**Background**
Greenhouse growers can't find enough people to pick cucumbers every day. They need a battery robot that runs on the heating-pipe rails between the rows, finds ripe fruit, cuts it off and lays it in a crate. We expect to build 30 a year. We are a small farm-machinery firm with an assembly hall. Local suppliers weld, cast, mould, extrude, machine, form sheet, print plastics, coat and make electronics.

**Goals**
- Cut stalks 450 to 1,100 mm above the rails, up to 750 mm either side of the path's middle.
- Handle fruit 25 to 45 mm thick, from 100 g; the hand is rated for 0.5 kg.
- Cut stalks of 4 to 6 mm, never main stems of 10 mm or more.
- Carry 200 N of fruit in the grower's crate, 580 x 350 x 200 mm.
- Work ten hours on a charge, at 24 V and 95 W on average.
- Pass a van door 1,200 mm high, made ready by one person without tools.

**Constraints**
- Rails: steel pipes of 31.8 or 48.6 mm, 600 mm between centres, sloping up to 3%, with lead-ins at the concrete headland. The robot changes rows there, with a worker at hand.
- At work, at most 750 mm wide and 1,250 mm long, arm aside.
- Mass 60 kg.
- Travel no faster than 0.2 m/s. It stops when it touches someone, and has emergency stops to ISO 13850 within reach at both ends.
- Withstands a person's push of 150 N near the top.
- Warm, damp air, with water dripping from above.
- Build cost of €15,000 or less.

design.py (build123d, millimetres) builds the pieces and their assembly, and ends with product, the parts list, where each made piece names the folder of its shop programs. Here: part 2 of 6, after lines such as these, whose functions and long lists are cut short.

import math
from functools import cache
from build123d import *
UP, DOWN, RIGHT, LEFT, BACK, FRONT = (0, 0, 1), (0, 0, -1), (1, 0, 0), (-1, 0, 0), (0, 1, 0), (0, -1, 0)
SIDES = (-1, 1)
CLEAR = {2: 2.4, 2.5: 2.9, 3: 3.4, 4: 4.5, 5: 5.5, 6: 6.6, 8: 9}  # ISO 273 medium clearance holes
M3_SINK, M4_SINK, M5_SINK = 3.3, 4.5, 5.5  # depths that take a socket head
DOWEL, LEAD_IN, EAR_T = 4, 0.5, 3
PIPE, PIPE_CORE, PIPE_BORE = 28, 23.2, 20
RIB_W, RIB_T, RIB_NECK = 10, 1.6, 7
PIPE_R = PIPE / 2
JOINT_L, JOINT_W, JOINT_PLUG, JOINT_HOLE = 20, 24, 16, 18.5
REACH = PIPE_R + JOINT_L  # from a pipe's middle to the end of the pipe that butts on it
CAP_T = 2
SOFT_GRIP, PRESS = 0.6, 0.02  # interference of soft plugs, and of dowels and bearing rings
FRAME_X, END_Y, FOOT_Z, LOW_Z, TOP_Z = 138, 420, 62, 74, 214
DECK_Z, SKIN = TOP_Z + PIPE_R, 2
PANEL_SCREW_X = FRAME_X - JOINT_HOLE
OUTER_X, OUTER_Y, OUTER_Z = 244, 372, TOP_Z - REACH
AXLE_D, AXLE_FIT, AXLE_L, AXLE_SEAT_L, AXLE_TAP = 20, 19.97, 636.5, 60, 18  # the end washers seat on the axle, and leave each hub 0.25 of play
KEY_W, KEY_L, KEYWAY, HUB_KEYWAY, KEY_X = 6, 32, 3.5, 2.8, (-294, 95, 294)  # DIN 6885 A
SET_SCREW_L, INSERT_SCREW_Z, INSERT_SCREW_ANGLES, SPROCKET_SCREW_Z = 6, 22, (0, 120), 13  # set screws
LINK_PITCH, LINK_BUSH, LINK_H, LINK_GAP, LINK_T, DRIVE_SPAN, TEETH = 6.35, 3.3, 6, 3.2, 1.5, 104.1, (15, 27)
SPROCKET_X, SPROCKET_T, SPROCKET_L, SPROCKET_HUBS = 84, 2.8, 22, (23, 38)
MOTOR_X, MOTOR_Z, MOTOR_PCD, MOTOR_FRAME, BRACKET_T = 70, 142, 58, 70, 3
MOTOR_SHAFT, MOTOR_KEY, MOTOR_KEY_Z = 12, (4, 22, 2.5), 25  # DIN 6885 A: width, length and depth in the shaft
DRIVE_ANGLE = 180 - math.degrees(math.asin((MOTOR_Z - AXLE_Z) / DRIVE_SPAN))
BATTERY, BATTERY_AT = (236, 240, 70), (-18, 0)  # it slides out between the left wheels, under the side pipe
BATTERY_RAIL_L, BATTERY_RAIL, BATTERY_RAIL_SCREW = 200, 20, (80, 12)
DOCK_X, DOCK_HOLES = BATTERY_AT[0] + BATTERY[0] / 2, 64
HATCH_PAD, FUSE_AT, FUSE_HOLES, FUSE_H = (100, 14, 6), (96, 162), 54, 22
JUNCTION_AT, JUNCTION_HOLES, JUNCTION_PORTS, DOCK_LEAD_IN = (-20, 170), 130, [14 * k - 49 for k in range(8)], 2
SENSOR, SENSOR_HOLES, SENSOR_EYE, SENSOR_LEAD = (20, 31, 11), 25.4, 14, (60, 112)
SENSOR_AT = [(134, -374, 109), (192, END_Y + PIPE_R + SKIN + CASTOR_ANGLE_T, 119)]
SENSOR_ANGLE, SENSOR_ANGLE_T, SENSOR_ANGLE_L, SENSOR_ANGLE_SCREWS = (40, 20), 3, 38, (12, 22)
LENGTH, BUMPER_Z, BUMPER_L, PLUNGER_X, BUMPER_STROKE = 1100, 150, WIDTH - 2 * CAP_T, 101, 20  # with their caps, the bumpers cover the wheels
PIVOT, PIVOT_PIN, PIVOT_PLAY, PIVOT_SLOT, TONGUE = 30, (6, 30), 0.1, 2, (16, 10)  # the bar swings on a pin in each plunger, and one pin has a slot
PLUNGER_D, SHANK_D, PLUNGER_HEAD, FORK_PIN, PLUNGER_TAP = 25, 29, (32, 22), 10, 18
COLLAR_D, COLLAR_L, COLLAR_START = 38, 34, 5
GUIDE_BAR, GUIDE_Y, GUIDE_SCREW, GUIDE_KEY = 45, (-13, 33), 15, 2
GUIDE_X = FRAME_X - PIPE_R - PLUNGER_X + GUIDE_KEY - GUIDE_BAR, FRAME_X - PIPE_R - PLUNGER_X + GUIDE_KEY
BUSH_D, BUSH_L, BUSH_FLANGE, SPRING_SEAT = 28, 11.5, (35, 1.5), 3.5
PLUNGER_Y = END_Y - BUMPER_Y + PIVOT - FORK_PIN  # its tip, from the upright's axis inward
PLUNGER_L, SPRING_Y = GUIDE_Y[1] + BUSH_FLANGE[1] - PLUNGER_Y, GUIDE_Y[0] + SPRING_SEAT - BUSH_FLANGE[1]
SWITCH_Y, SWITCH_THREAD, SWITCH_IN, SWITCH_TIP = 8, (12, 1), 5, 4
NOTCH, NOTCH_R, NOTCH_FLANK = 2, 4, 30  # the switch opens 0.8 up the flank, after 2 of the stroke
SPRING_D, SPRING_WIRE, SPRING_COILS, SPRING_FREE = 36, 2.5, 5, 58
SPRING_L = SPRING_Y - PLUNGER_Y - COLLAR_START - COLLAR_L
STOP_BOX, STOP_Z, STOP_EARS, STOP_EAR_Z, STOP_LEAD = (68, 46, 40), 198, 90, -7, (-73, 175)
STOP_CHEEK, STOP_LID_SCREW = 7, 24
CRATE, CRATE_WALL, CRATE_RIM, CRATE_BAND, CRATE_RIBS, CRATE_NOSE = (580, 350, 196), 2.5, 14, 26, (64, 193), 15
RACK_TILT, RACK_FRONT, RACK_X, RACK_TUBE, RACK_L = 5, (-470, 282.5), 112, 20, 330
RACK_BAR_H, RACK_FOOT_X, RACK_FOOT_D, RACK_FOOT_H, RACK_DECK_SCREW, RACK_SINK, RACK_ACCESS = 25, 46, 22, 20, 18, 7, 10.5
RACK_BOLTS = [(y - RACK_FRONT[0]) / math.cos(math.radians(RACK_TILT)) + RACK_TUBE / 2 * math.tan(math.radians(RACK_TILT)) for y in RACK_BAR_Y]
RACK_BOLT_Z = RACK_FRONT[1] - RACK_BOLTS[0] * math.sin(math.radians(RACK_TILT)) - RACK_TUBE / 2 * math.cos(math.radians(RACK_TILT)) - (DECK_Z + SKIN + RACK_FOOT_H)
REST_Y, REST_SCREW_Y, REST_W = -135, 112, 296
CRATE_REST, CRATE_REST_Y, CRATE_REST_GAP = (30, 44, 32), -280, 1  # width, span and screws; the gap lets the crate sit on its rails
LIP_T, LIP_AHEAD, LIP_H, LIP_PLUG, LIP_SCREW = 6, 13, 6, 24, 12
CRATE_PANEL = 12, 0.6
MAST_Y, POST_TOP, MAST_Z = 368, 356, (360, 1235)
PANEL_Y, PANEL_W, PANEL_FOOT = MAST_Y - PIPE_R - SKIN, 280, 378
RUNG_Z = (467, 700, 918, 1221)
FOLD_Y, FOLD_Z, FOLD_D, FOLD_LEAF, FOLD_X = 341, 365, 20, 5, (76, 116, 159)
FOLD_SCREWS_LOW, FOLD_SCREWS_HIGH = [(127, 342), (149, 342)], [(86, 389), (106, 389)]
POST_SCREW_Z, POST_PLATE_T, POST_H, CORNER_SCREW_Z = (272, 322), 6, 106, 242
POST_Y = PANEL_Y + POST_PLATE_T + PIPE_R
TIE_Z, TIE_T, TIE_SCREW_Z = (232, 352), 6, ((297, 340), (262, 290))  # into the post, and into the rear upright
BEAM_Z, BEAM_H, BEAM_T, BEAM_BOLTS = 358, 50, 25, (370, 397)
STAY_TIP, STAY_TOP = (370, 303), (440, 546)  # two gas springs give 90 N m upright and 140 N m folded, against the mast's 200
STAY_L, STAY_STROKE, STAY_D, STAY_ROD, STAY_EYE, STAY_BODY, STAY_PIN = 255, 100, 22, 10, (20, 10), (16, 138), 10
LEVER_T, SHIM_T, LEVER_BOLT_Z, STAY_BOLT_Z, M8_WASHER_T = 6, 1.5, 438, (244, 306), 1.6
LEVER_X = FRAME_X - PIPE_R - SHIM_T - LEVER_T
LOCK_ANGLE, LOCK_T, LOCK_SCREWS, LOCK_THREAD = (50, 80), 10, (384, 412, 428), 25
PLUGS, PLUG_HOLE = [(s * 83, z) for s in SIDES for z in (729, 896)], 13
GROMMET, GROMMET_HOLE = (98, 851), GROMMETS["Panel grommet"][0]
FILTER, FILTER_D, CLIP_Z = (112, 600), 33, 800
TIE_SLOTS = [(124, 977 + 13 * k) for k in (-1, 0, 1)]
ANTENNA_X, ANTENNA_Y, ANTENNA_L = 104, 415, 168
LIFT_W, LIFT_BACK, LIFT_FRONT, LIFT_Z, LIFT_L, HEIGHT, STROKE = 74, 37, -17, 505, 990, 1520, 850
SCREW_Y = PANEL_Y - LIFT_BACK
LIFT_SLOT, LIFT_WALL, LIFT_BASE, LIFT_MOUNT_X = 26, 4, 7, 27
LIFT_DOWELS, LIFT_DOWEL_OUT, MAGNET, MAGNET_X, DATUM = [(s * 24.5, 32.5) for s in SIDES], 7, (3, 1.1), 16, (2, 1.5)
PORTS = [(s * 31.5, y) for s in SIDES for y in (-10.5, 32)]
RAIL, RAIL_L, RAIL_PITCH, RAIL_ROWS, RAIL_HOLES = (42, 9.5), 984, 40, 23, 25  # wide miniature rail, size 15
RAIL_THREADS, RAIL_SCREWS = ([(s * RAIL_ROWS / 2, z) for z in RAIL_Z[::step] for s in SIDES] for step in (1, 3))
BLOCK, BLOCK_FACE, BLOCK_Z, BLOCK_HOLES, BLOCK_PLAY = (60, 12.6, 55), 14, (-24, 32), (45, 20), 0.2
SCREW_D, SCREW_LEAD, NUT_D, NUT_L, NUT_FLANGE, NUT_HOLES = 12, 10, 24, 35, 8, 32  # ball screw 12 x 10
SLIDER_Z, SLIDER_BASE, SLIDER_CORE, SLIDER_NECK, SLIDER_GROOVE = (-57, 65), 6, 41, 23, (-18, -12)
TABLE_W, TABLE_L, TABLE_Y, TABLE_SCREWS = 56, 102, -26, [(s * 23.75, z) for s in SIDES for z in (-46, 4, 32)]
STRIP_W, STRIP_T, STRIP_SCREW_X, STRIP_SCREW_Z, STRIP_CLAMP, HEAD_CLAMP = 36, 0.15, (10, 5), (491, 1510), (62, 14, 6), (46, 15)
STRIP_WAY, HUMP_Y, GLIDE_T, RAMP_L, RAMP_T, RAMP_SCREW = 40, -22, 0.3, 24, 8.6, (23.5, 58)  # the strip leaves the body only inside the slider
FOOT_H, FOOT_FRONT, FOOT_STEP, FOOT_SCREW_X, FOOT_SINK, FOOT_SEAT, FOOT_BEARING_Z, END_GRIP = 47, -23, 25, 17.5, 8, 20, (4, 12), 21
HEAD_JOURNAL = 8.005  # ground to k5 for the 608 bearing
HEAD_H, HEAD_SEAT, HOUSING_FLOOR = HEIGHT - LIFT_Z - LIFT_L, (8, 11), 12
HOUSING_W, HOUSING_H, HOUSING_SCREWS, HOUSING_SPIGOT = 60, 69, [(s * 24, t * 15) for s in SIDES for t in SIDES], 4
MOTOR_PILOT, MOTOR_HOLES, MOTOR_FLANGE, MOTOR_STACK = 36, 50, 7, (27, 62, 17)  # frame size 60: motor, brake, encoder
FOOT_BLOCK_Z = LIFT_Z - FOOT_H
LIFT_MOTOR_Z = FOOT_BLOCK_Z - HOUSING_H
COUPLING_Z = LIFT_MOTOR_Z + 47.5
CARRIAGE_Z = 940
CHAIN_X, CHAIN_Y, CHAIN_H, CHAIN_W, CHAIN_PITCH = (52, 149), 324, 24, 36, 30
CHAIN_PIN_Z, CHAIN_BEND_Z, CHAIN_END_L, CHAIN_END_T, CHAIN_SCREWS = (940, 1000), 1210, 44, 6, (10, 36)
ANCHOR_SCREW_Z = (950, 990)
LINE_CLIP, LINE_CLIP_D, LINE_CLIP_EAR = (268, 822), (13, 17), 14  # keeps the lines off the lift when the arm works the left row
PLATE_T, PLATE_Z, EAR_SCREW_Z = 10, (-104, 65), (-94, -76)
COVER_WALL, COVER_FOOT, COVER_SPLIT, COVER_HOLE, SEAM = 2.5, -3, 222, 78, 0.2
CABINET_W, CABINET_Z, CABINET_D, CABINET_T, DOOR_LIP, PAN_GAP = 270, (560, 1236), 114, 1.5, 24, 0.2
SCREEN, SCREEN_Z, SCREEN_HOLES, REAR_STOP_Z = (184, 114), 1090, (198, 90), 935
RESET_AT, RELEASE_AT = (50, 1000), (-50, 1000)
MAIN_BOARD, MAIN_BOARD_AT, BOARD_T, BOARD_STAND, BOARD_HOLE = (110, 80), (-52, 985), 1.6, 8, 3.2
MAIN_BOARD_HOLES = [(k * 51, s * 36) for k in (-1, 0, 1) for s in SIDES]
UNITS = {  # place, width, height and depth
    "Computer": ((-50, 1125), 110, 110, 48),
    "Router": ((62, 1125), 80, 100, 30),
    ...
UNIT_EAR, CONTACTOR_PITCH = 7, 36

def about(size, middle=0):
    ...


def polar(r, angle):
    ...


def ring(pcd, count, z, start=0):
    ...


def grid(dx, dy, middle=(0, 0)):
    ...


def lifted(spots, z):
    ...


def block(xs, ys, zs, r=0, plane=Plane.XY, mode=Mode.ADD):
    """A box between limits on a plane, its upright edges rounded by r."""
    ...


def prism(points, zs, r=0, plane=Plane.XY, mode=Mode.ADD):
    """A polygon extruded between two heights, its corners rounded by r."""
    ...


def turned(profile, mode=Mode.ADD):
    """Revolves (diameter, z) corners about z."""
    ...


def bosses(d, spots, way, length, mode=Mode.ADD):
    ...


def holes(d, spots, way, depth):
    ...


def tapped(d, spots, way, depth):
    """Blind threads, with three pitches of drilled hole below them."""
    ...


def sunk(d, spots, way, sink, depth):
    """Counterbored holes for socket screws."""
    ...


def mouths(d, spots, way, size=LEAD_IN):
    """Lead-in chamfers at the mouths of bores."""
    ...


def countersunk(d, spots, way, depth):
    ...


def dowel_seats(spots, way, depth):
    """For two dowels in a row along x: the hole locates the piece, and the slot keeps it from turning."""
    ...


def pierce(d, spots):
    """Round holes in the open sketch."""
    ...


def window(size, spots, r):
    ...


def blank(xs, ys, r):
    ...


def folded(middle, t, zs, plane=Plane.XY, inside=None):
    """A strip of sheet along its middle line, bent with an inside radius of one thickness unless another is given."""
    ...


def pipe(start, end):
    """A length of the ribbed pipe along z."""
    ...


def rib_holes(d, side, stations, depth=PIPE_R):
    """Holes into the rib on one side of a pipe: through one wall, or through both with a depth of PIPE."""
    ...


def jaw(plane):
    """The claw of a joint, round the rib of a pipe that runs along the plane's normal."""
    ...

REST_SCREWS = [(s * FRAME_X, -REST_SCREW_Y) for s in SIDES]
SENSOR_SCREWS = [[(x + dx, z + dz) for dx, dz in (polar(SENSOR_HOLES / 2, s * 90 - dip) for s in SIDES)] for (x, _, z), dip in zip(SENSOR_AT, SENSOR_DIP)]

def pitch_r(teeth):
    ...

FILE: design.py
def sprocket(k, bore, key_w, key_high, phase):
    """A toothed plate and its hub, with a keyway and a set screw; one gap lies at the phase angle."""
    r, seat = pitch_r(TEETH[k]), LINK_BUSH / 2 + 0.05
    (x, y), flare = polar(seat, 122), Vector(polar(4, 32))
    with BuildPart() as part:
        with BuildSketch():
            Circle(r + LINK_PITCH / 4)
            with PolarLocations(r, TEETH[k], phase):
                Circle(seat, mode=Mode.SUBTRACT)
                Polygon((x, -y), (x + flare.X, -y - flare.Y), (x + flare.X, y + flare.Y), (x, y), align=None, mode=Mode.SUBTRACT)
        extrude(amount=SPROCKET_T)
        bosses(SPROCKET_HUBS[k], [(0, 0, 0)], UP, SPROCKET_L)
        holes(bore, [(0, 0, 0)], UP, SPROCKET_L)
        block(about(key_w), (0, bore / 2 + key_high), (0, SPROCKET_L), mode=Mode.SUBTRACT)
        holes(4, [(0, 0, SPROCKET_SCREW_Z)], RIGHT, SPROCKET_HUBS[k] / 2)
    return part.part


def make_motor_sprocket():
    return sprocket(0, MOTOR_SHAFT, MOTOR_KEY[0], 1.8, DRIVE_ANGLE)


def make_axle_sprocket():
    return sprocket(1, AXLE_D, KEY_W, HUB_KEYWAY, DRIVE_ANGLE + 180)


def make_drive_chain():
    """About the axle, x toward the motor. A connecting link opens it; its links are drawn as one."""
    small, large = map(pitch_r, TEETH)
    lean = math.degrees(math.acos((large - small) / DRIVE_SPAN))
    on_small = [Vector(DRIVE_SPAN, 0) + Vector(polar(small, 360 * k / TEETH[0])) for k in range(int(lean * TEETH[0] / 360) + 1)]
    on_large = [Vector(polar(large, 180 - 360 * k / TEETH[1])) for k in range(int((180 - lean) * TEETH[1] / 360) + 1)]
    run = on_large[-1] - on_small[-1]
    count = round(run.length / LINK_PITCH)
    half = on_small + [on_small[-1] + run * k / count for k in range(1, count)] + on_large[::-1]
    pins = half + [Vector(pin.X, -pin.Y) for pin in half[-2:0:-1]]
    with BuildPart() as part:
        with BuildSketch() as plates:
            with Locations(*[Location((a + b) / 2, math.degrees(math.atan2((b - a).Y, (b - a).X))) for a, b in zip(pins, pins[1:] + pins[:1])]):
                Rectangle(LINK_PITCH, LINK_H - 1.4)
            with Locations(*pins):
                Circle(LINK_H / 2)
        extrude(amount=LINK_GAP / 2 + LINK_T, both=True)
        with BuildSketch():
            add(plates.sketch)
            pierce(LINK_BUSH, pins)
        extrude(amount=LINK_GAP / 2, both=True, mode=Mode.SUBTRACT)
    return part.part


def make_battery():
    """Its 63 cells of size 21700 and 5.3 Ah, seven in series by nine, lie in three banks of three layers."""
    length, width, height = BATTERY
    with BuildPart() as part:
        block(about(length), about(width), (0, height), 8)
        chamfer(part.edges().group_by(Axis.Z)[-1], 3)
        block((-length / 2 - 14, -length / 2), about(110), (28, 42), 3)
        block((-length / 2 - 8, -length / 2), about(90), (28, 42), mode=Mode.SUBTRACT)
        block((length / 2 - 10, length / 2), about(36), (14, 28), mode=Mode.SUBTRACT)
    return part.part


def make_battery_rail():
    with BuildPart() as part:
        block(about(BATTERY_RAIL_L), (0, BATTERY_RAIL), (0, SKIN))
        block(about(BATTERY_RAIL_L), (0, SKIN), (0, BATTERY_RAIL))
        holes(CLEAR[4], [(s * BATTERY_RAIL_SCREW[0], BATTERY_RAIL_SCREW[1], 0) for s in SIDES], UP, SKIN)
    return part.part


def make_dock():
    with BuildPart() as part:
        block((0, 24), about(DOCK_HOLES + 14), (0, 3), 3)
        block((0, 24), about(48), (3, 38), 3)
        block((-9, 0), about(35.8), (14.1, 27.9))
        chamfer(part.edges().group_by(Axis.X)[0], DOCK_LEAD_IN)
        holes(CLEAR[4], [(12, s * DOCK_HOLES / 2, 0) for s in SIDES], UP, 3)
    return part.part


def make_main_fuse():
    with BuildPart() as part:
        block(about(16), about(FUSE_HOLES + 14), (0, EAR_T), 3)
        block(about(24), about(FUSE_HOLES - 14), (0, FUSE_H), 3)
        holes(CLEAR[4], [(0, s * FUSE_HOLES / 2, 0) for s in SIDES], UP, EAR_T)
    return part.part


def make_hatch_pad():
    """Presses the battery into its dock."""
    with BuildPart() as part:
        block(about(HATCH_PAD[0]), about(HATCH_PAD[1]), (0, HATCH_PAD[2]))
    return part.part


def make_thumb_screw():
    with BuildPart() as part:
        turned([(0, -8), (3.2, -8), (4, -7.6), (4, 0), (8, 0), (8, 6), (16, 6), (16, 9), (15, 9.5), (0, 9.5)])
    return part.part


def make_junction():
    with BuildPart() as part:
        block(about(JUNCTION_HOLES + 14), about(30), (0, 3), 4)
        block(about(JUNCTION_HOLES - 14), about(30), (3, 20), 3)
        bosses(11, [(x, 0, 20) for x in JUNCTION_PORTS], UP, 12)
        holes(CLEAR[4], [(s * JUNCTION_HOLES / 2, 0, 0) for s in SIDES], UP, 3)
    return part.part


def make_rail_sensor():
    """It looks along x."""
    length, height, thick = SENSOR
    with BuildPart() as part:
        block(about(length), about(height), (0, thick), 1.5)
        block((length / 2 - 0.5, length / 2), about(16), (2, thick - 2), mode=Mode.SUBTRACT)
        holes(3.2, [(0, s * SENSOR_HOLES / 2, 0) for s in SIDES], UP, thick)
    return part.part


def make_sensor_bracket():
    """From its heel on the right panel, x downward."""
    (long, short), (offset, pitch) = SENSOR_ANGLE, SENSOR_ANGLE_SCREWS
    with BuildPart() as part:
        block(about(SENSOR_ANGLE_L), (0, long), (0, SENSOR_ANGLE_T))
        block(about(SENSOR_ANGLE_L), (0, SENSOR_ANGLE_T), (0, short))
        holes(3, [(SENSOR_AT[0][2] - z, FRAME_X + PIPE_R - x, 0) for x, z in SENSOR_SCREWS[0]], UP, SENSOR_ANGLE_T)
        holes(4, [(s * pitch / 2, 0, offset) for s in SIDES], BACK, SENSOR_ANGLE_T)
    return part.part


def make_isolator():
    with BuildPart() as part:
        turned([(0, 4), (25, 4), (27, 2), (27, 0), (22, 0), (22, -14), (20, -14), (20, -36), (0, -36)])
        prism([(-11, 4), (11, 4), (5, 19), (-5, 19)], about(7), 1, Plane.YZ)
    return part.part


# ---- Bumpers and stop buttons


def plunger(slot):
    """From the tip of its fork. The shank ends the stroke inward, and the end washer outward."""
    (head, head_l), shank = PLUNGER_HEAD, SPRING_Y - BUMPER_STROKE - PLUNGER_Y
    turned([(0, 0), (head - 2, 0), (head, 1), (head, head_l), (SHANK_D, head_l), (SHANK_D, shank), (PLUNGER_D, shank), (PLUNGER_D, PLUNGER_L - 1), (PLUNGER_D - 2, PLUNGER_L), (0, PLUNGER_L)])
    tapped(8, [(0, 0, PLUNGER_L)], DOWN, PLUNGER_TAP)
    block(about(head), about(TONGUE[1] + 2 * PIVOT_PLAY), (0, FORK_PIN + TONGUE[0] / 2 + 1), mode=Mode.SUBTRACT)
    with BuildSketch(Plane.XZ) as cuts:
        with Locations((0, FORK_PIN)):
            if slot:
                SlotCenterToCenter(slot, PIVOT_PIN[0] + PIVOT_PLAY)
            else:
                Circle((PIVOT_PIN[0] + PIVOT_PLAY) / 2)
        apex = Vector(NOTCH - PLUNGER_D / 2 + NOTCH_R * (1 / math.cos(math.radians(NOTCH_FLANK)) - 1), SWITCH_Y - PLUNGER_Y)
        notch = Polygon(apex, *[apex + Vector(polar(8, 180 + s * (90 - NOTCH_FLANK))) for s in SIDES], align=None, mode=Mode.PRIVATE).face()
        add(notch.fillet_2d(NOTCH_R, notch.vertices().group_by(Axis.X)[-1]))
    extrude(cuts.sketch, head / 2, both=True, mode=Mode.SUBTRACT)


def make_plunger():
    with BuildPart() as part:
        plunger(0)
    return part.part


def make_slotted_plunger():
    with BuildPart() as part:
        plunger(PIVOT_SLOT)
    return part.part


def make_collar():
    """Seats the spring, and covers the fork and its pin."""
    head, bore, step = PLUNGER_HEAD[0] + 0.2, SHANK_D + 0.2, PLUNGER_HEAD[1] - COLLAR_START
    with BuildPart() as part:
        turned([(head, 0), (COLLAR_D - 1, 0), (COLLAR_D, LEAD_IN), (COLLAR_D, COLLAR_L - LEAD_IN), (COLLAR_D - 1, COLLAR_L), (bore, COLLAR_L), (bore, step), (head, step)])
    return part.part


def make_bumper_spring():
    with BuildPart() as part:
        turned([(SPRING_D - 2 * SPRING_WIRE, 0), (SPRING_D, 0), (SPRING_D, SPRING_L), (SPRING_D - 2 * SPRING_WIRE, SPRING_L)])
    return part.part


def make_guide():
    """Holds the plunger's two bushes; its groove takes the upright's rib."""
    mouth, floor = (0, GUIDE_Y[0], 0), GUIDE_X[1] - GUIDE_KEY
    with BuildPart() as part:
        block(GUIDE_X, GUIDE_Y, about(GUIDE_BAR))
        holes(BUSH_D, [mouth], BACK, GUIDE_Y[1] - GUIDE_Y[0])
        holes(SPRING_D + 0.5, [mouth], BACK, SPRING_SEAT)
        block((floor, GUIDE_X[1]), about(RIB_W + 0.2), about(GUIDE_BAR), mode=Mode.SUBTRACT)
        tapped(5, [(floor, 0, s * GUIDE_SCREW) for s in SIDES], LEFT, 9)
        holes(SWITCH_THREAD[0], [(GUIDE_X[0], SWITCH_Y, 0)], RIGHT, -GUIDE_X[0])
    return part.part


def make_guide_bush():
    """From the underside of its flange."""
    (flange, t), bore, d = BUSH_FLANGE, PLUNGER_D + 0.1, BUSH_D + 2 * PRESS
    with BuildPart() as part:
        turned([(bore + 1, t), (flange, t), (flange, 0), (d, 0), (d, t - BUSH_L + 0.8), (d - 1, t - BUSH_L), (bore, t - BUSH_L), (bore, t - LEAD_IN)])
    return part.part


def make_bumper_switch():
    """From the guide's side outward. The bumper drives its contacts open, and a broken lead stops the robot too."""
    d, bore = SWITCH_THREAD[0], SWITCH_TIP + 0.1
    with BuildPart() as part:
        turned([(bore, -SWITCH_IN), (d - 1, -SWITCH_IN), (d, LEAD_IN - SWITCH_IN), (d, 28), (7, 32), (0, 32), (0, 12), (bore, 12)])
    return part.part


def make_switch_tip():
    """As it rests in the plunger's notch."""
    centre = GUIDE_X[0] + PLUNGER_D / 2 - NOTCH + SWITCH_TIP / 2
    with BuildPart() as part:
        bosses(SWITCH_TIP, [(0, 0, centre)], UP, 14)
        with Locations((0, 0, centre)):
            Sphere(SWITCH_TIP / 2)
    return part.part


def make_stop_box():
    """A bright profile with a rounded brow, between two moulded cheeks."""
    w, h, d = STOP_BOX
    lid = w - 2 * STOP_CHEEK
    with BuildPart() as part:
        block(about(lid), about(h - 2), (0, d))
        fillet(part.edges().filter_by(Axis.X).group_by(Axis.Z)[-1], 7)
        for s in SIDES:
            block(about(h), (0, d + 1), sorted((s * lid / 2, s * w / 2)), 4, Plane.YZ)
        block(about(w - 6), about(h - 10), (3, d - 5), 2, mode=Mode.SUBTRACT)
        block(about(STOP_EARS + 14), about(16, STOP_EAR_Z), (0, 3), 4)
        bosses(11, [(-w / 2, 8, d / 2)], LEFT, 14)
        turned([(28.4, d), (31, d), (31, d + 2), (28.4, d + 2)])
        holes(22, [(0, 0, d)], DOWN, 5)
        holes(CLEAR[4], [(s * STOP_EARS / 2, STOP_EAR_Z, 0) for s in SIDES], UP, 3)
        holes(3, [(s * STOP_LID_SCREW, 0, d) for s in SIDES], DOWN, 5)
    return part.part


def make_stop_button():
    with BuildPart() as part:
        turned([(0, -32), (20, -32), (20, -12), (22, -12), (22, 0), (28, 0), (28, 5), (20, 7), (20, 10), (30, 11), (30, 17), (26, 20), (14, 22), (0, 22.5)])
    return part.part


def make_push_button():
    with BuildPart() as part:
        turned([(0, -32), (20, -32), (20, -12), (22, -12), (22, 0), (29, 0), (28, 7), (23, 7), (23, 5), (0, 5)])
    return part.part


# ---- Crate


def make_crate():
    w, d, h = CRATE
    inner = [(w - 2 * CRATE_RIM - 2 * k, d - 2 * CRATE_RIM - 2 * k) for k in (0, CRATE_WALL)]
    with BuildPart() as part:
        block(about(inner[0][0]), about(inner[0][1]), (0, h), 10)
        for z, less in ((h - 4, 0), (h - CRATE_BAND, 0), (0, 10)):
            block(about(w - less), about(d - less), (z, z + 4), 16)
        for x in [s * x for s in SIDES for x in (CRATE_RIBS[1], w / 2 - 26)]:
            block(about(3, x), about(d - 10), (0, h))
        for x in [s * x for s in SIDES for x in CRATE_RIBS]:
            block(about(3, x), about(d - 2), (h - CRATE_BAND, h))
        for y in [s * y for s in SIDES for y in (CRATE_RIBS[0], d / 2 - 26)]:
            block(about(w - 10), about(3, y), (0, h))
        block(about(inner[1][0]), about(inner[1][1]), (3, h), 8, mode=Mode.SUBTRACT)
        margin, sunk_by = CRATE_PANEL
        for xs in ((-w / 2 + 26, -CRATE_RIBS[1]), (-CRATE_RIBS[1], CRATE_RIBS[1]), (CRATE_RIBS[1], w / 2 - 26)):
            for s in SIDES:
                block((xs[0] + margin / 2, xs[1] - margin / 2), (margin, h - CRATE_BAND - margin / 2), sorted(s * (inner[0][1] / 2 - k) for k in (0, sunk_by)), 6, Plane.XZ, Mode.SUBTRACT)
        for s in SIDES:  # the stacking foot straddles the rack
            block((s * (RACK_X + RACK_TUBE / 2 + 1), s * (inner[1][0] / 2 - 2)), about(inner[1][1] - 4), (-5, 0), 6)
            block((s * (RACK_X + RACK_TUBE / 2 + 4), s * (inner[1][0] / 2 - 5)), about(inner[1][1] - 10), (-5, 0), 4, mode=Mode.SUBTRACT)
    return part.part


def make_rack_rail():
    with BuildPart() as part:
        block(about(RACK_TUBE), about(RACK_TUBE), (0, RACK_L))
        block(about(RACK_TUBE - 4), about(RACK_TUBE - 4), (0, RACK_L), mode=Mode.SUBTRACT)
        holes(CLEAR[5], [(-RACK_TUBE / 2, 0, z) for z in RACK_BOLTS], RIGHT, SKIN)
        holes(RACK_ACCESS, [(RACK_TUBE / 2, 0, z) for z in RACK_BOLTS], LEFT, SKIN)  # the heads pass the outer wall
        holes(3.2, [(-RACK_TUBE / 2, 0, LIP_SCREW)], RIGHT, SKIN)
    return part.part


def make_rail_cap():
    with BuildPart() as part:
        block(about(RACK_TUBE), about(RACK_TUBE), (0, CAP_T), 1.5)
        block(*[about(RACK_TUBE - 2 * SKIN + SOFT_GRIP)] * 2, (-9, 0), 1)
    return part.part


def make_rack_bar():
    half = RACK_X - RACK_TUBE / 2
    with BuildPart() as part:
        block((-half, half), about(RACK_TUBE), (0, RACK_BAR_H))
        for s in SIDES:
            tapped(5, [(s * half, 0, RACK_BOLT_Z)], (-s, 0, 0), 12)
        sunk(4, [(s * RACK_FOOT_X, 0, RACK_BAR_H) for s in SIDES], DOWN, RACK_SINK, RACK_BAR_H)
    return part.part


def make_rack_foot():
    with BuildPart() as part:
        turned([(CLEAR[4], 0), (RACK_FOOT_D, 0), (RACK_FOOT_D, RACK_FOOT_H), (CLEAR[4], RACK_FOOT_H)])
    return part.part


def make_crate_lip():
    """Closes a rail's front end, and stands up before the crate's foot."""
    half, plug = RACK_TUBE / 2, RACK_TUBE - 2 * SKIN - 2 * SEAM
    nose = -LIP_AHEAD - LIP_T
    with BuildPart() as part:
        prism([(0, -half), (0, half - SEAM), (-LIP_AHEAD, half - SEAM), (-LIP_AHEAD, half + LIP_H), (nose + 2, half + LIP_H), (nose, half), (nose, -half)], about(RACK_TUBE), plane=Plane.YZ)
        block(about(plug), about(plug), (-LIP_PLUG, 0), 2, Plane.XZ)
        holes(2.2, [(-plug / 2, LIP_SCREW, 0)], RIGHT, plug)
    return part.part


def make_crate_rest():
    """Stands on a side pipe, and catches the crate's end if the fruit is heaped there."""
    (width, span, screw), t, slope = CRATE_REST, BRACKET_T, math.tan(math.radians(RACK_TILT))
    half, top = span / 2, RACK_FRONT[1] - (CRATE_REST_Y - RACK_FRONT[0]) * slope - CRATE_REST_GAP - t / 2 - OUTER_Z - PIPE_R
    with BuildPart() as part:
        folded([(-screw - 8, t / 2), (-half, t / 2), (-half, top + half * slope), (half, top - half * slope), (half, t / 2), (screw + 8, t / 2)], t, about(width), Plane.YZ)
        holes(CLEAR[4], [(0, s * screw, 0) for s in SIDES], UP, t)
    return part.part


def make_mast_rest():
    """Stops the crate, and takes the lift body when the mast is folded."""
    top = FOLD_Z + SCREW_Y + LIFT_FRONT - FOLD_Y - DECK_Z - SKIN
    with BuildPart() as part:
        folded([(BRACKET_T / 2, top), (BRACKET_T / 2, BRACKET_T / 2), (36, BRACKET_T / 2)], BRACKET_T, about(REST_W), Plane.YZ)
        block(about(STRIP_W + 6), (top - 10, top + 10), (-BRACKET_T, 0), 3, Plane.XZ, Mode.SUBTRACT)
        holes(CLEAR[4], [(x, y - REST_Y, 0) for x, y in REST_SCREWS], UP, BRACKET_T)
    return part.part


# ---- Mast

MAST_SCREWS = [(s * x, z) for s in SIDES for x, z in [(FRAME_X, FOLD_SCREWS_HIGH[0][1] - 6)] + [(PANEL_SCREW_X, z) for z in RUNG_Z[1:]]]
CABINET_SCREWS = [(s * PANEL_SCREW_X, z) for s in SIDES for z in RUNG_Z[1::2]]
LIFT_SCREWS = [(s * LIFT_MOUNT_X, z) for s in SIDES for z in RUNG_Z[1:]]
FOOT_SCREWS = [(s * FOOT_SCREW_X, RUNG_Z[0]) for s in SIDES]
FILTER_SCREWS = [(FILTER[0] - 8, FILTER[1] + 7), (FILTER[0] + 8, FILTER[1] + 7)]
HINGE_SCREWS = [(s * x, z) for s in SIDES for x, z in FOLD_SCREWS_HIGH]


def make_mast_upright():
    with BuildPart() as part:
        pipe(0, MAST_Z[1] - MAST_Z[0])
        rib_holes(6.2, RIGHT, [z - MAST_Z[0] for z in (*BEAM_BOLTS, LEVER_BOLT_Z)], PIPE)
        rib_holes(4, BACK, [z - MAST_Z[0] for z in LOCK_SCREWS])
        rib_holes(4, FRONT, [z - MAST_Z[0] for z in (MAST_SCREWS[0][1], *ANCHOR_SCREW_Z)])
    return part.part


def make_rung():
    with BuildPart() as part:
        pipe(*about(2 * (FRAME_X - REACH)))
        rib_holes(CLEAR[5], RIGHT, [-LIFT_MOUNT_X, LIFT_MOUNT_X], PIPE)
        rib_holes(4, LEFT, [-FOOT_SCREW_X, FOOT_SCREW_X])
    return part.part


def make_hinge_beam():
    with BuildPart() as part:
        block((-LEVER_X, LEVER_X), (0, BEAM_T), (0, BEAM_H))
        for s in SIDES:
            tapped(6, [(s * LEVER_X, PIPE_R, z - BEAM_Z) for z in BEAM_BOLTS], (-s, 0, 0), 16)
        tapped(5, [(x, 0, z - BEAM_Z) for x, z in HINGE_SCREWS], BACK, 10.5)
    return part.part


def make_fold_lever():
    """Bolted between the hinge beam and a mast upright; its tip swings back into the gas spring as the mast folds."""
    (y, z), r = STAY_TIP, STAY_EYE[0] / 2 + 1
    with BuildPart() as part:
        prism([(y - r, LEVER_BOLT_Z + 12), (y - r, z - r), (y + r, z - r), (y + 25, BEAM_Z - 8), (y + 25, BEAM_Z + 42), (y + 7, LEVER_BOLT_Z + 12)], (0, LEVER_T), 7)
        holes(6.2, [(MAST_Y, bolt, 0) for bolt in (*BEAM_BOLTS, LEVER_BOLT_Z)], UP, LEVER_T)
        holes(8, [(y, z, 0)], UP, LEVER_T)
    return part.part


def make_lever_shim():
    """Keeps the lever off the post."""
    with BuildPart() as part:
        block(about(18, MAST_Y), (MAST_Z[0], LEVER_BOLT_Z + 10), (0, SHIM_T), 3)
        holes(CLEAR[6], [(MAST_Y, bolt, 0) for bolt in (*BEAM_BOLTS, LEVER_BOLT_Z)], UP, SHIM_T)
    return part.part

def make_right_stay_bracket():
    """From a rear upright, behind the knob, up to the gas spring's top."""
    t, (y, z) = LEVER_T, STAY_TOP
    x, back, (low, high) = LEVER_X + M8_WASHER_T, END_Y + PIPE_R + SKIN, (STAY_BOLT_Z[0] - 12, STAY_BOLT_Z[1] + 12)
    with BuildPart() as part:
        folded([(FRAME_X + PIPE_R + 2, back + t / 2), (x + t / 2, back + t / 2), (x + t / 2, back + 36)], t, (low, high), inside=1.5 * t)
        prism([(back + 16, low), (back + 44, low), (back + 58, high + 12), (back + 58, z - 126), (back + 36, z + 11), (y - 11, z + 11), (y - 11, z - 11), (back + 16, z - 11)], (x, x + t), 5, Plane.YZ)
        holes(CLEAR[6], [(FRAME_X, back, bolt) for bolt in STAY_BOLT_Z], BACK, t)
        holes(8.2, [(x, y, z)], RIGHT, t)
    return part.part


def make_left_stay_bracket():
    with BuildPart() as part:
        add(mirror(make_right_stay_bracket(), Plane.YZ, mode=Mode.PRIVATE))
    return part.part


def stay_eye(z):
    bosses(STAY_EYE[0], [(-STAY_EYE[1] / 2, 0, z)], RIGHT, STAY_EYE[1])
    holes(STAY_PIN + 0.1, [(-STAY_EYE[1] / 2, 0, z)], RIGHT, STAY_EYE[1])


def make_gas_spring():
    """From its upper eye toward the lever."""
    start, end = STAY_BODY
    with BuildPart() as part:
        turned([(0, 0), (9, 0), (9, start - 2), (STAY_D, start), (STAY_D, end - 1), (STAY_D - 2, end), (STAY_ROD + 0.1, end), (STAY_ROD + 0.1, end - 8), (18, end - 8), (18, end - 13 - STAY_STROKE), (0, end - 13 - STAY_STROKE)])
        stay_eye(0)
    return part.part


def make_gas_spring_rod():
    """From its eye, the piston at the far end."""
    piston = STAY_BODY[1] - 8 - STAY_L
    with BuildPart() as part:
        turned([(0, piston - 5), (17.9, piston - 5), (17.9, piston), (STAY_ROD, piston), (STAY_ROD, -14), (9, -13), (9, 0), (0, 0)])
        stay_eye(0)
    return part.part


def make_mast_panel():
    with BuildPart() as part:
        with BuildSketch():
            blank(about(PANEL_W + 8), (PANEL_FOOT, MAST_Z[1]), 5)
            pierce(CLEAR[4], MAST_SCREWS + FOOT_SCREWS + [(FRAME_X, z) for z in ANCHOR_SCREW_Z])
            pierce(CLEAR[5], LIFT_SCREWS + HINGE_SCREWS)
            pierce(CLEAR[3], FILTER_SCREWS)
            pierce(PLUG_HOLE, PLUGS)
            pierce(GROMMET_HOLE, [GROMMET])
            window((3.5, 8), TIE_SLOTS, 1)
        extrude(amount=SKIN)
    return part.part


def make_post_plate():
    """About the post's axis. It stands on the deck over the top pipe, so that the hinge's load bears on metal."""
    half = FOLD_X[2] - FRAME_X
    with BuildPart() as part:
        with BuildSketch():
            blank((-half, half), (DECK_Z + SKIN, POST_TOP), 2)
            pierce(CLEAR[5], [(0, z) for z in POST_SCREW_Z])
            pierce(CLEAR[3], [(PIPE_R + TIE_T / 2, CORNER_SCREW_Z)])
            pierce(5, [(x - FRAME_X, z) for x, z in FOLD_SCREWS_LOW])
        extrude(amount=POST_PLATE_T)
    return part.part


def make_post_tie():
    """Ties a post to the rear upright behind it."""
    front = PANEL_Y + POST_PLATE_T
    with BuildPart() as part:
        block((front, END_Y + PIPE_R), TIE_Z, (0, TIE_T), 2)
        holes(CLEAR[5], [(y, z, 0) for y, zs in zip((POST_Y, END_Y), TIE_SCREW_Z) for z in zs], UP, TIE_T)
        tapped(3, [(front, CORNER_SCREW_Z, TIE_T / 2)], RIGHT, 7)
    return part.part


def hinge_half(xs, screws):
    """Barrel and leaf about the fold's axis."""
    leaf, end = PANEL_Y - FOLD_Y, screws[0][1] - FOLD_Z
    bosses(FOLD_D, [(xs[0], 0, 0)], RIGHT, xs[1] - xs[0])
    block(xs, (0, end + math.copysign(10, end)), (-leaf, FOLD_LEAF - leaf), 4, Plane.XZ)
    countersunk(5, [(x, leaf - FOLD_LEAF, end) for x, _ in screws], BACK, FOLD_LEAF)


def make_right_hinge_pin():
    with BuildPart() as part:
        hinge_half(FOLD_X[1:], FOLD_SCREWS_LOW)
        bosses(10, [(FOLD_X[1], 0, 0)], LEFT, 32)
    return part.part


def make_right_hinge_eye():
    with BuildPart() as part:
        hinge_half((FOLD_X[0], FOLD_X[1] - 0.3), FOLD_SCREWS_HIGH)
        holes(10.1, [(FOLD_X[1], 0, 0)], LEFT, 34)
    return part.part


def make_left_hinge_pin():
    with BuildPart() as part:
        add(mirror(make_right_hinge_pin(), Plane.YZ, mode=Mode.PRIVATE))
    return part.part


def make_left_hinge_eye():
    with BuildPart() as part:
        add(mirror(make_right_hinge_eye(), Plane.YZ, mode=Mode.PRIVATE))
    return part.part


def make_lock_angle():
    """From the back of a mast upright to the top of a rear upright."""
    with BuildPart() as part:
        block(about(PIPE), (0, LOCK_ANGLE[0]), (0, LOCK_T))
        block(about(PIPE), (0, LOCK_T), (0, LOCK_ANGLE[1]))
        holes(CLEAR[4], [(0, 0, z - POST_TOP) for z in LOCK_SCREWS], BACK, LOCK_T)
        holes(CLEAR[8], [(0, END_Y - MAST_Y - PIPE_R, 0)], UP, LOCK_T)
    return part.part


def make_lock_knob():
    with BuildPart() as part:
        turned([(0, -LOCK_THREAD), (7, -LOCK_THREAD), (8, 0.5 - LOCK_THREAD), (8, 0), (14, 0), (14, 10), (32, 13), (32, 21), (26, 24), (0, 24)])
        holes(9, ring(35, 6, 10), UP, 14)
    return part.part


def make_blind_plug():
    with BuildPart() as part:
        turned([(0, 2), (14, 2), (17, 1), (17, 0), (PLUG_HOLE + SOFT_GRIP, 0), (PLUG_HOLE + SOFT_GRIP, -5), (PLUG_HOLE - 2, -6), (0, -6)])
    return part.part


def grommet(hole, bore, flange, wall, high):
    with BuildPart() as part:
        turned([(bore, high), (flange - high, high), (flange, high / 3), (flange, 0), (hole, 0), (hole, -wall), (hole + 1, -wall), (hole - 1, -wall - 1.5), (bore, -wall - 1.5)])
    return part.part


def make_strap_clip():
    """Takes a lashing strap in a van; about the upright's axis."""
    with BuildPart() as part:
        block((PIPE_R, PIPE_R + 5), (-PIPE_R - 9, 8), about(JOINT_W), 1.5)
        jaw(Plane((0, 0, 0), x_dir=FRONT, z_dir=UP))
        block((-16, PIPE_R + 5), about(44), (PIPE_R + SKIN + 0.5, PIPE_R + 9), 5, Plane.XZ)
        bosses(12, [(0, -PIPE_R - 9, 0)], FRONT, 5)
        holes(6, [(0, -PIPE_R - 14, 0)], BACK, 4)
    return part.part


def make_filter_head():
    with BuildPart() as part:
        block(about(FILTER_D), (-FILTER_D - 2, 0), (0, 14), 4)
        bosses(8, [(s * 6, -FILTER_D / 2 - 2, 14) for s in SIDES], UP, 10)
        holes(3, [(x - FILTER[0], 0, z - FILTER[1]) for x, z in FILTER_SCREWS], FRONT, 7)
    return part.part


def make_filter_bowl():
    with BuildPart() as part:
        turned([(0, 0), (FILTER_D, 0), (FILTER_D, -48), (FILTER_D - 8, -55), (0, -55)])
    return part.part


def make_antenna():
    with BuildPart() as part:
        turned([(0, -9), (8, -9), (8, 0), (13, 0), (13, 24), (11.5, 26), (8, ANTENNA_L - 3), (5, ANTENNA_L), (0, ANTENNA_L)])
    return part.part


# ---- Lift


def make_lift_body():
    """The channel in its floor lines up the rail, and the dowels in its ends line up the screw's bearings."""
    half, seat, channel = LIFT_W / 2, LIFT_BACK - LIFT_BASE, RAIL[0] / 2 + 0.1
    (inner, outer), sunk_to = about(MAGNET[0] + 0.2, MAGNET_X), LIFT_FRONT + MAGNET[1] + 0.1
    side = [(half, LIFT_BACK), (half, LIFT_FRONT + 2), (half - 2, LIFT_FRONT), (half - 8, LIFT_FRONT), (half - 9, LIFT_FRONT + 1), (half - 10, LIFT_FRONT),
            (outer, LIFT_FRONT), (outer, sunk_to), (inner, sunk_to), (inner, LIFT_FRONT), (LIFT_SLOT / 2, LIFT_FRONT), (LIFT_SLOT / 2, LIFT_FRONT + 3),
            (26, LIFT_FRONT + 3), (26, -5), (half - LIFT_WALL, -3), (half - LIFT_WALL, seat - 2), (channel, seat - 2), (channel, seat)]
    with BuildPart() as part:
        prism(side + [(-x, y) for x, y in reversed(side)], (0, LIFT_L), 0.5)
        countersunk(4, [(x, LIFT_BACK, z) for x, z in RAIL_SCREWS], FRONT, LIFT_BASE)
        holes(5, [(x, LIFT_BACK, z - LIFT_Z) for x, z in LIFT_SCREWS], FRONT, LIFT_BASE + 2)
        for z, way in ((0, UP), (LIFT_L, DOWN)):
            tapped(4, lifted(PORTS, z), way, 11)
            holes(DOWEL - PRESS, lifted(LIFT_DOWELS, z), way, 10)
    return part.part


def make_strip_magnet():
    with BuildPart() as part:
        block(about(MAGNET[0]), (0.1, MAGNET[1] + 0.1), (0, LIFT_L), 0.5)
    return part.part


def make_guide_rail():
    seat = LIFT_BACK - LIFT_BASE
    with BuildPart() as part:
        block(about(RAIL[0]), (seat - RAIL[1], seat), about(RAIL_L, LIFT_L / 2), 0.6)
        holes(3, [(s * RAIL[0] / 2, seat - RAIL[1] + 3, 0) for s in SIDES], UP, LIFT_L)
        holes(4, [(x, seat, z) for x, z in RAIL_THREADS], FRONT, 7)
    return part.part


def make_guide_block():
    top = LIFT_BACK - LIFT_BASE - RAIL[1]
    with BuildPart() as part:
        block(about(BLOCK[0]), (BLOCK_FACE, BLOCK_FACE + BLOCK[1]), about(BLOCK[2]), 0.8)
        block(about(RAIL[0] + 0.1), (top - 0.05, LIFT_BACK), about(BLOCK[2]), mode=Mode.SUBTRACT)
        bosses(2.9, [(s * RAIL[0] / 2, top + 3, -BLOCK[2] / 2) for s in SIDES], UP, BLOCK[2])
        holes(4, [(x, BLOCK_FACE, z) for x, z in grid(*BLOCK_HOLES)], BACK, 5)
    return part.part


BLOCK_SCREWS = [spot for z in BLOCK_Z for spot in grid(*BLOCK_HOLES, (0, z))]


def make_slider():
    """Its neck passes the body's slot, the cover strip rides over it between its cheeks, and two lips line up the guide blocks."""
    seat, half, lip = (BLOCK[0] + BLOCK_PLAY) / 2, BLOCK[0] / 2 + DATUM[0], BLOCK_FACE + DATUM[1]
    side = [(seat, BLOCK_FACE), (seat, lip), (half, lip), (half, SLIDER_BASE), (SLIDER_CORE / 2, SLIDER_BASE), (SLIDER_CORE / 2, SLIDER_GROOVE[1]), (SLIDER_NECK / 2, SLIDER_GROOVE[1]), (SLIDER_NECK / 2, SLIDER_GROOVE[0]),
            (TABLE_W / 2, SLIDER_GROOVE[0]), (TABLE_W / 2, TABLE_Y), (STRIP_WAY / 2, TABLE_Y), (STRIP_WAY / 2, HUMP_Y)]
    with BuildPart() as part:
        prism(side + [(-x, y) for x, y in reversed(side)], SLIDER_Z)
        for zs in ((SLIDER_Z[0], -TABLE_L / 2), (TABLE_L / 2, SLIDER_Z[1])):
            block(about(TABLE_W), (TABLE_Y, LIFT_FRONT + 0.5), zs, mode=Mode.SUBTRACT)
        holes(SCREW_D + 2, [(0, 0, SLIDER_Z[0])], UP, SLIDER_Z[1] - SLIDER_Z[0])
        holes(NUT_D, [(0, 0, SLIDER_Z[0])], UP, NUT_L + 1)
        mouths(NUT_D, [(0, 0, SLIDER_Z[0])], UP)
        tapped(4, [(s * NUT_HOLES / 2, 0, SLIDER_Z[0]) for s in SIDES], UP, 10)
        sunk(4, [(x, TABLE_Y, z) for x, z in BLOCK_SCREWS], BACK, SLIDER_BASE - TABLE_Y, BLOCK_FACE - TABLE_Y)
        holes(4, [(x, TABLE_Y, z) for x, z in TABLE_SCREWS], BACK, SLIDER_GROOVE[0] - TABLE_Y)
    return part.part


def make_ball_screw():
    """From the shoulder that stands on the lower bearings."""
    top = LIFT_Z + LIFT_L - FOOT_BLOCK_Z - FOOT_SEAT
    with BuildPart() as part:
        turned([(0, -52), (7, -52), (8, -51.5), (8, -27), (10, -27), (10, 0), (SCREW_D, 0), (SCREW_D, top), (HEAD_JOURNAL, top), (HEAD_JOURNAL, top + 7.5), (7, top + 8), (0, top + 8)])
    return part.part


def make_ball_nut():
    with BuildPart() as part:
        block(about(46), about(25), (-NUT_FLANGE, 0), 5)
        turned([(0, 0), (NUT_D - 0.03, 0), (NUT_D - 0.03, NUT_L - 1), (NUT_D - 2, NUT_L), (0, NUT_L)])
        holes(SCREW_D + 0.1, [(0, 0, -NUT_FLANGE)], UP, NUT_FLANGE + NUT_L)
        sunk(4, [(s * NUT_HOLES / 2, 0, -NUT_FLANGE) for s in SIDES], UP, M4_SINK, NUT_FLANGE)
    return part.part


def make_lock_nut():
    with BuildPart() as part:
        block(about(16), about(16), (-8, -2), 4)
        turned([(0, -2), (14, -2), (14, 0), (0, 0)])
        holes(10, [(0, 0, 0)], DOWN, 8)
    return part.part


def make_coupling():
    with BuildPart() as part:
        turned([(8, 0), (25, 0), (25, -11), (21, -11), (21, -23), (25, -23), (25, -34), (10, -34), (10, -17), (8, -17)])
        holes(5, [(8, -12.5, z) for z in (-5.5, -28.5)], BACK, 8)
    return part.part


def make_lift_foot():
    with BuildPart() as part:
        block(about(LIFT_W), (FOOT_FRONT, LIFT_BACK), (0, FOOT_H), 2)
        block(about(LIFT_W), (FOOT_FRONT, LIFT_FRONT), (FOOT_STEP, FOOT_H), mode=Mode.SUBTRACT)
        dowel_seats(lifted(LIFT_DOWELS, FOOT_H), DOWN, LIFT_DOWEL_OUT + 1)
        holes(26, [(0, 0, 0)], UP, FOOT_SEAT)  # two bearings 6000
        holes(22, [(0, 0, 0)], UP, FOOT_H)
        mouths(26, [(0, 0, 0)], UP)
        sunk(4, lifted(PORTS, 0), UP, FOOT_H - END_GRIP, FOOT_H)
        tapped(4, lifted(HOUSING_SCREWS, 0), UP, 9)
        sunk(4, [(x, FOOT_FRONT, z - FOOT_BLOCK_Z) for x, z in FOOT_SCREWS], BACK, FOOT_SINK, LIFT_BACK - FOOT_FRONT)
        tapped(3, [(s * STRIP_SCREW_X[0], LIFT_FRONT, STRIP_SCREW_Z[0] - FOOT_BLOCK_Z) for s in SIDES], BACK, 7)
    return part.part


def make_lift_head():
    with BuildPart() as part:
        block(about(LIFT_W), (LIFT_FRONT, LIFT_BACK), (0, HEAD_H), 2)
        dowel_seats(lifted(LIFT_DOWELS, 0), UP, LIFT_DOWEL_OUT + 1)
        holes(22, [(0, 0, 0)], UP, HEAD_SEAT[0])  # bearing 608, which floats as the body warms
        holes(18, [(0, 0, 0)], UP, HEAD_SEAT[1])
        mouths(22, [(0, 0, 0)], UP)
        sunk(4, lifted(PORTS, HEAD_H), DOWN, HEAD_H - END_GRIP, HEAD_H)
        tapped(3, [(s * x, LIFT_FRONT, STRIP_SCREW_Z[1] - LIFT_Z - LIFT_L) for s in SIDES for x in (STRIP_SCREW_X[1], HEAD_CLAMP[1])], BACK, 7)
    return part.part


def make_motor_housing():
    """Its spigot clamps the outer rings of the lower bearings; the side hole reaches the coupling's screw."""
    with BuildPart() as part:
        block(about(HOUSING_W), about(HOUSING_W), (0, HOUSING_H), 3)
        bosses(25.96, [(0, 0, HOUSING_H)], UP, HOUSING_SPIGOT)
        chamfer(part.edges().group_by(Axis.Z)[-1], LEAD_IN)
        holes(MOTOR_PILOT, [(0, 0, 0)], UP, HOUSING_H - HOUSING_FLOOR)
        holes(22, [(0, 0, 0)], UP, HOUSING_H + HOUSING_SPIGOT)
        mouths(MOTOR_PILOT, [(0, 0, 0)], UP)
        sunk(4, lifted(HOUSING_SCREWS, 0), UP, HOUSING_H - END_GRIP - 1, HOUSING_H)
        tapped(4, lifted(grid(MOTOR_HOLES, MOTOR_HOLES), 0), UP, 10)
        holes(9, [(8, -HOUSING_W / 2, COUPLING_Z - LIFT_MOTOR_Z - 5.5)], BACK, 22)
    return part.part


def motor_frame(zs):
    a, b = HOUSING_W / 2, HOUSING_W / 2 - 16
    prism([(a, -b), (a, b), (b, a), (-b, a), (-a, b), (-a, -b), (-b, -a), (b, -a)], zs, 2)


def make_lift_motor():
    with BuildPart() as part:
        block(about(HOUSING_W), about(HOUSING_W), (-MOTOR_FLANGE, 0), 3)
        motor_frame((-MOTOR_STACK[0], -MOTOR_FLANGE))
        bosses(MOTOR_PILOT - 0.04, [(0, 0, 0)], UP, 2)
        block((HOUSING_W / 2, HOUSING_W / 2 + 12), about(18), (-MOTOR_STACK[0], -9), 2)
        holes(10.1, [(0, 0, 2)], DOWN, 6)
        holes(34.4, [(0, 0, -4)], DOWN, MOTOR_STACK[0] - 4)
        holes(CLEAR[4], lifted(grid(MOTOR_HOLES, MOTOR_HOLES), 0), DOWN, MOTOR_FLANGE)
    return part.part


def make_lift_brake():
    top = -MOTOR_STACK[0]
    with BuildPart() as part:
        motor_frame((top - MOTOR_STACK[1], top))
        block((HOUSING_W / 2, HOUSING_W / 2 + 12), about(16), (top - 24, top - 8), 2)
        holes(10.1, [(0, 0, top)], DOWN, MOTOR_STACK[1])
        holes(44.4, [(0, 0, top - 12)], DOWN, 4.4)
    return part.part


def make_lift_encoder():
    bottom = -sum(MOTOR_STACK)
    with BuildPart() as part:
        motor_frame((bottom, bottom + MOTOR_STACK[2]))
        chamfer(part.edges().group_by(Axis.Z)[0], 1.5)
        block((HOUSING_W / 2, HOUSING_W / 2 + 14), about(16), (bottom + 3, bottom + MOTOR_STACK[2]), 2)
        block(about(20), (-HOUSING_W / 2 - 1, -HOUSING_W / 2), (bottom + 3, bottom + 12))
        holes(10.1, [(0, 0, bottom + MOTOR_STACK[2])], DOWN, 8)
    return part.part


def make_lift_rotor():
    """Shaft, magnet rotor and the brake's friction disc."""
    top, end = -MOTOR_STACK[0], -MOTOR_STACK[0] - MOTOR_STACK[1] - 7
    with BuildPart() as part:
        turned([(0, 30), (9, 30), (10, 29.5), (10, -4.2), (34, -4.2), (34, top + 0.2), (10, top + 0.2), (10, top - 12.2), (44, top - 12.2), (44, top - 16.2), (10, top - 16.2), (10, end), (0, end)])
    return part.part


def make_cover_strip():
    """Magnets hold it on the body's face; the hump that the slider lifts travels with the carriage."""
    low, high = LIFT_FRONT - STRIP_T / 2, HUMP_Y - GLIDE_T - STRIP_T / 2
    hump = [(low, TABLE_L / 2 + RAMP_L - 6), (high, TABLE_L / 2 + 5)]
    ends = [z + s * STRIP_CLAMP[1] / 2 for z, s in zip(STRIP_SCREW_Z, SIDES)]
    with BuildPart() as part:
        folded([(low, ends[0]), *[(y, CARRIAGE_Z - z) for y, z in hump], *[(y, CARRIAGE_Z + z) for y, z in reversed(hump)], (low, ends[1])], STRIP_T, about(STRIP_W), Plane.YZ, 25)
        holes(CLEAR[3], [(s * x, LIFT_FRONT, z) for s in SIDES for x, z in [*zip(STRIP_SCREW_X, STRIP_SCREW_Z), (HEAD_CLAMP[1], STRIP_SCREW_Z[1])]], FRONT, 1)
    return part.part


def make_strip_glide():
    with BuildPart() as part:
        block(about(STRIP_W), (HUMP_Y - GLIDE_T, HUMP_Y), about(TABLE_L))
    return part.part


def make_strip_ramp():
    """On the carriage plate's back, about the carriage's middle: it lays the strip back on the body and wipes it."""
    start, end = TABLE_L / 2 + SEAM, TABLE_L / 2 + RAMP_L
    spots = [(s * RAMP_SCREW[0], RAMP_SCREW[1], -RAMP_T) for s in SIDES]
    with BuildPart() as part:
        prism([(start, 0), (start, -RAMP_T), (end, -RAMP_T), (end, -4), (end - 4, 0)], about(TABLE_W), plane=Plane.YZ)
        prism([(start, -3), (start, -RAMP_T), (end - 4, -RAMP_T), (start + 6, -3)], about(STRIP_W + 2), plane=Plane.YZ, mode=Mode.SUBTRACT)
        sunk(3, spots, UP, M3_SINK, RAMP_T)
    return part.part


def strip_clamp(width, screw):
    _, height, t = STRIP_CLAMP
    block(about(width), about(height), (0, t), 2)
    countersunk(3, [(s * screw, 0, t) for s in SIDES], DOWN, t)


def make_strip_clamp():
    with BuildPart() as part:
        strip_clamp(STRIP_CLAMP[0], STRIP_SCREW_X[0])
    return part.part


def make_head_clamp():
    with BuildPart() as part:
        strip_clamp(HEAD_CLAMP[0], STRIP_SCREW_X[1])
        sunk(3, [(s * HEAD_CLAMP[1], 0, STRIP_CLAMP[2]) for s in SIDES], DOWN, M3_SINK, STRIP_CLAMP[2])
    return part.part


# ---- Cable chain


def chain_pins():
    """The joints of the chain, from the carriage up, over and down to the mast."""
    r, middle = (CHAIN_X[1] - CHAIN_X[0]) / 2, sum(CHAIN_X) / 2
    runs = [[(x, z + k * CHAIN_PITCH) for k in range(round((CHAIN_BEND_Z - z) / CHAIN_PITCH))] for x, z in zip(CHAIN_X, CHAIN_PIN_Z)]
    return runs[0] + [(middle + x, CHAIN_BEND_Z + z) for x, z in (polar(r, 180 - 36 * k) for k in range(6))] + runs[1][::-1]


def make_cable_chain():
    """Side plates and cross bars of 21 links, drawn as one."""
    pins = chain_pins()
    links = [Location(((x0 + x1) / 2, (z0 + z1) / 2), math.degrees(math.atan2(z1 - z0, x1 - x0))) for (x0, z0), (x1, z1) in zip(pins, pins[1:])]
    with BuildPart() as part:
        with BuildSketch() as plates:
            with Locations(*links):
                Rectangle(CHAIN_PITCH, CHAIN_H - 1)
            with Locations(*pins):
                Circle(CHAIN_H / 2)
            pierce(6, pins)
        extrude(amount=CHAIN_W / 2, both=True)
        with BuildSketch(Plane.XY.offset(3 - CHAIN_W / 2)):
            with Locations(*pins):
                Rectangle(2 * CHAIN_PITCH, 2 * CHAIN_PITCH)
            with Locations(*links):
                with Locations(*[(0, s * (CHAIN_H / 2 - 1.5)) for s in SIDES]):
                    Rectangle(14, 2, mode=Mode.SUBTRACT)
        extrude(amount=CHAIN_W - 6, mode=Mode.SUBTRACT)
    return part.part


def make_chain_end():
    """About its pin; the floor on +x is screwed down. The cables are tied to it, and the ties are left out."""
    half = CHAIN_H / 2
    with BuildPart() as part:
        for s in SIDES:
            with BuildSketch(Plane.XZ.offset(s * CHAIN_W / 2)):
                Circle(8)
                Polygon((-8, 0), (8, 0), (half, -14), (half, -CHAIN_END_L), (0, -CHAIN_END_L), (-half + 2, -14), align=None)
            extrude(amount=s * 1.5)
            bosses(5.9, [(0, s * CHAIN_W / 2, 0)], (0, -s, 0), 3)
        block((half - CHAIN_END_T, half), about(CHAIN_W), (-CHAIN_END_L, -15))
        holes(3, [(half, s * CHAIN_SCREWS[0], -CHAIN_SCREWS[1]) for s in SIDES], LEFT, CHAIN_END_T)
    return part.part


def make_chain_anchor():
    """From the mast's right upright to the chain's fixed end."""
    x = CHAIN_X[1] + CHAIN_H / 2 - FRAME_X
    with BuildPart() as part:
        folded([(-8, -SKIN / 2), (x + SKIN / 2, -SKIN / 2), (x + SKIN / 2, CHAIN_Y - PANEL_Y - CHAIN_W / 2)], SKIN, (ANCHOR_SCREW_Z[0] - 8, ANCHOR_SCREW_Z[1] + 8))
        holes(CLEAR[4], [(0, 0, z) for z in ANCHOR_SCREW_Z], FRONT, SKIN)
        countersunk(3, [(x + SKIN, CHAIN_Y - PANEL_Y + s * CHAIN_SCREWS[0], CHAIN_PIN_Z[1] - CHAIN_SCREWS[1]) for s in SIDES], LEFT, SKIN)
    return part.part


def make_chain_arm():
    """From the carriage plate's ear to the chain's moving end and the line clip; about the screw's axis and the carriage's middle."""
    y, z, front = CHAIN_Y - SCREW_Y, CHAIN_PIN_Z[0] - CARRIAGE_Z - CHAIN_SCREWS[1], TABLE_Y - PLATE_T
    clip_y, clip_z = LINE_CLIP[0] - SCREW_Y, LINE_CLIP[1] + LINE_CLIP_EAR - CARRIAGE_Z
    with BuildPart() as part:
        prism([(clip_y - 7, clip_z - 7), (front, clip_z - 7), (TABLE_Y + 4, EAR_SCREW_Z[0] - 8), (y + 18, z - 14), (y + 18, z + 16), (y - 18, z + 16), (y - 18, z - 12),
               (TABLE_Y, EAR_SCREW_Z[1] + 8), (front - 2, EAR_SCREW_Z[1] + 8), (clip_y - 7, clip_z + 7)], (0, SKIN), 2)
        holes(CLEAR[4], [(front + PLATE_T / 2, ear, 0) for ear in EAR_SCREW_Z], UP, SKIN)
        holes(4, [(clip_y, clip_z, 0)], UP, SKIN)
        countersunk(3, [(y + s * CHAIN_SCREWS[0], z, 0) for s in SIDES], UP, SKIN)
    return part.part


def make_line_clip():
    """About its screw; the lines pass along x."""
    bore, d = LINE_CLIP_D
    with BuildPart() as part:
        block(about(12), (-LINE_CLIP_EAR, 6), (0, SKIN))
        bosses(d, [(-6, -LINE_CLIP_EAR, d / 2)], RIGHT, 12)
        holes(bore, [(-6, -LINE_CLIP_EAR, d / 2)], RIGHT, 12)
        holes(CLEAR[4], [(0, 0, 0)], UP, SKIN)
    return part.part


# ---- Cabinet and electrics; seen from behind

CABINET_H, CABINET_MID = CABINET_Z[1] - CABINET_Z[0], sum(CABINET_Z) / 2
UNIT_SCREWS = [(x + dx, z + s * (h / 2 + UNIT_EAR)) for name, ((x, z), _, h, _) in UNITS.items() for dx in ((0, CONTACTOR_PITCH) if name == "Contactor" else (0,)) for s in SIDES]
MAIN_BOARD_SCREWS = [(MAIN_BOARD_AT[0] + x, MAIN_BOARD_AT[1] + y) for x, y in MAIN_BOARD_HOLES]
DOOR_BUTTONS = [(0, REAR_STOP_Z), RESET_AT, RELEASE_AT]
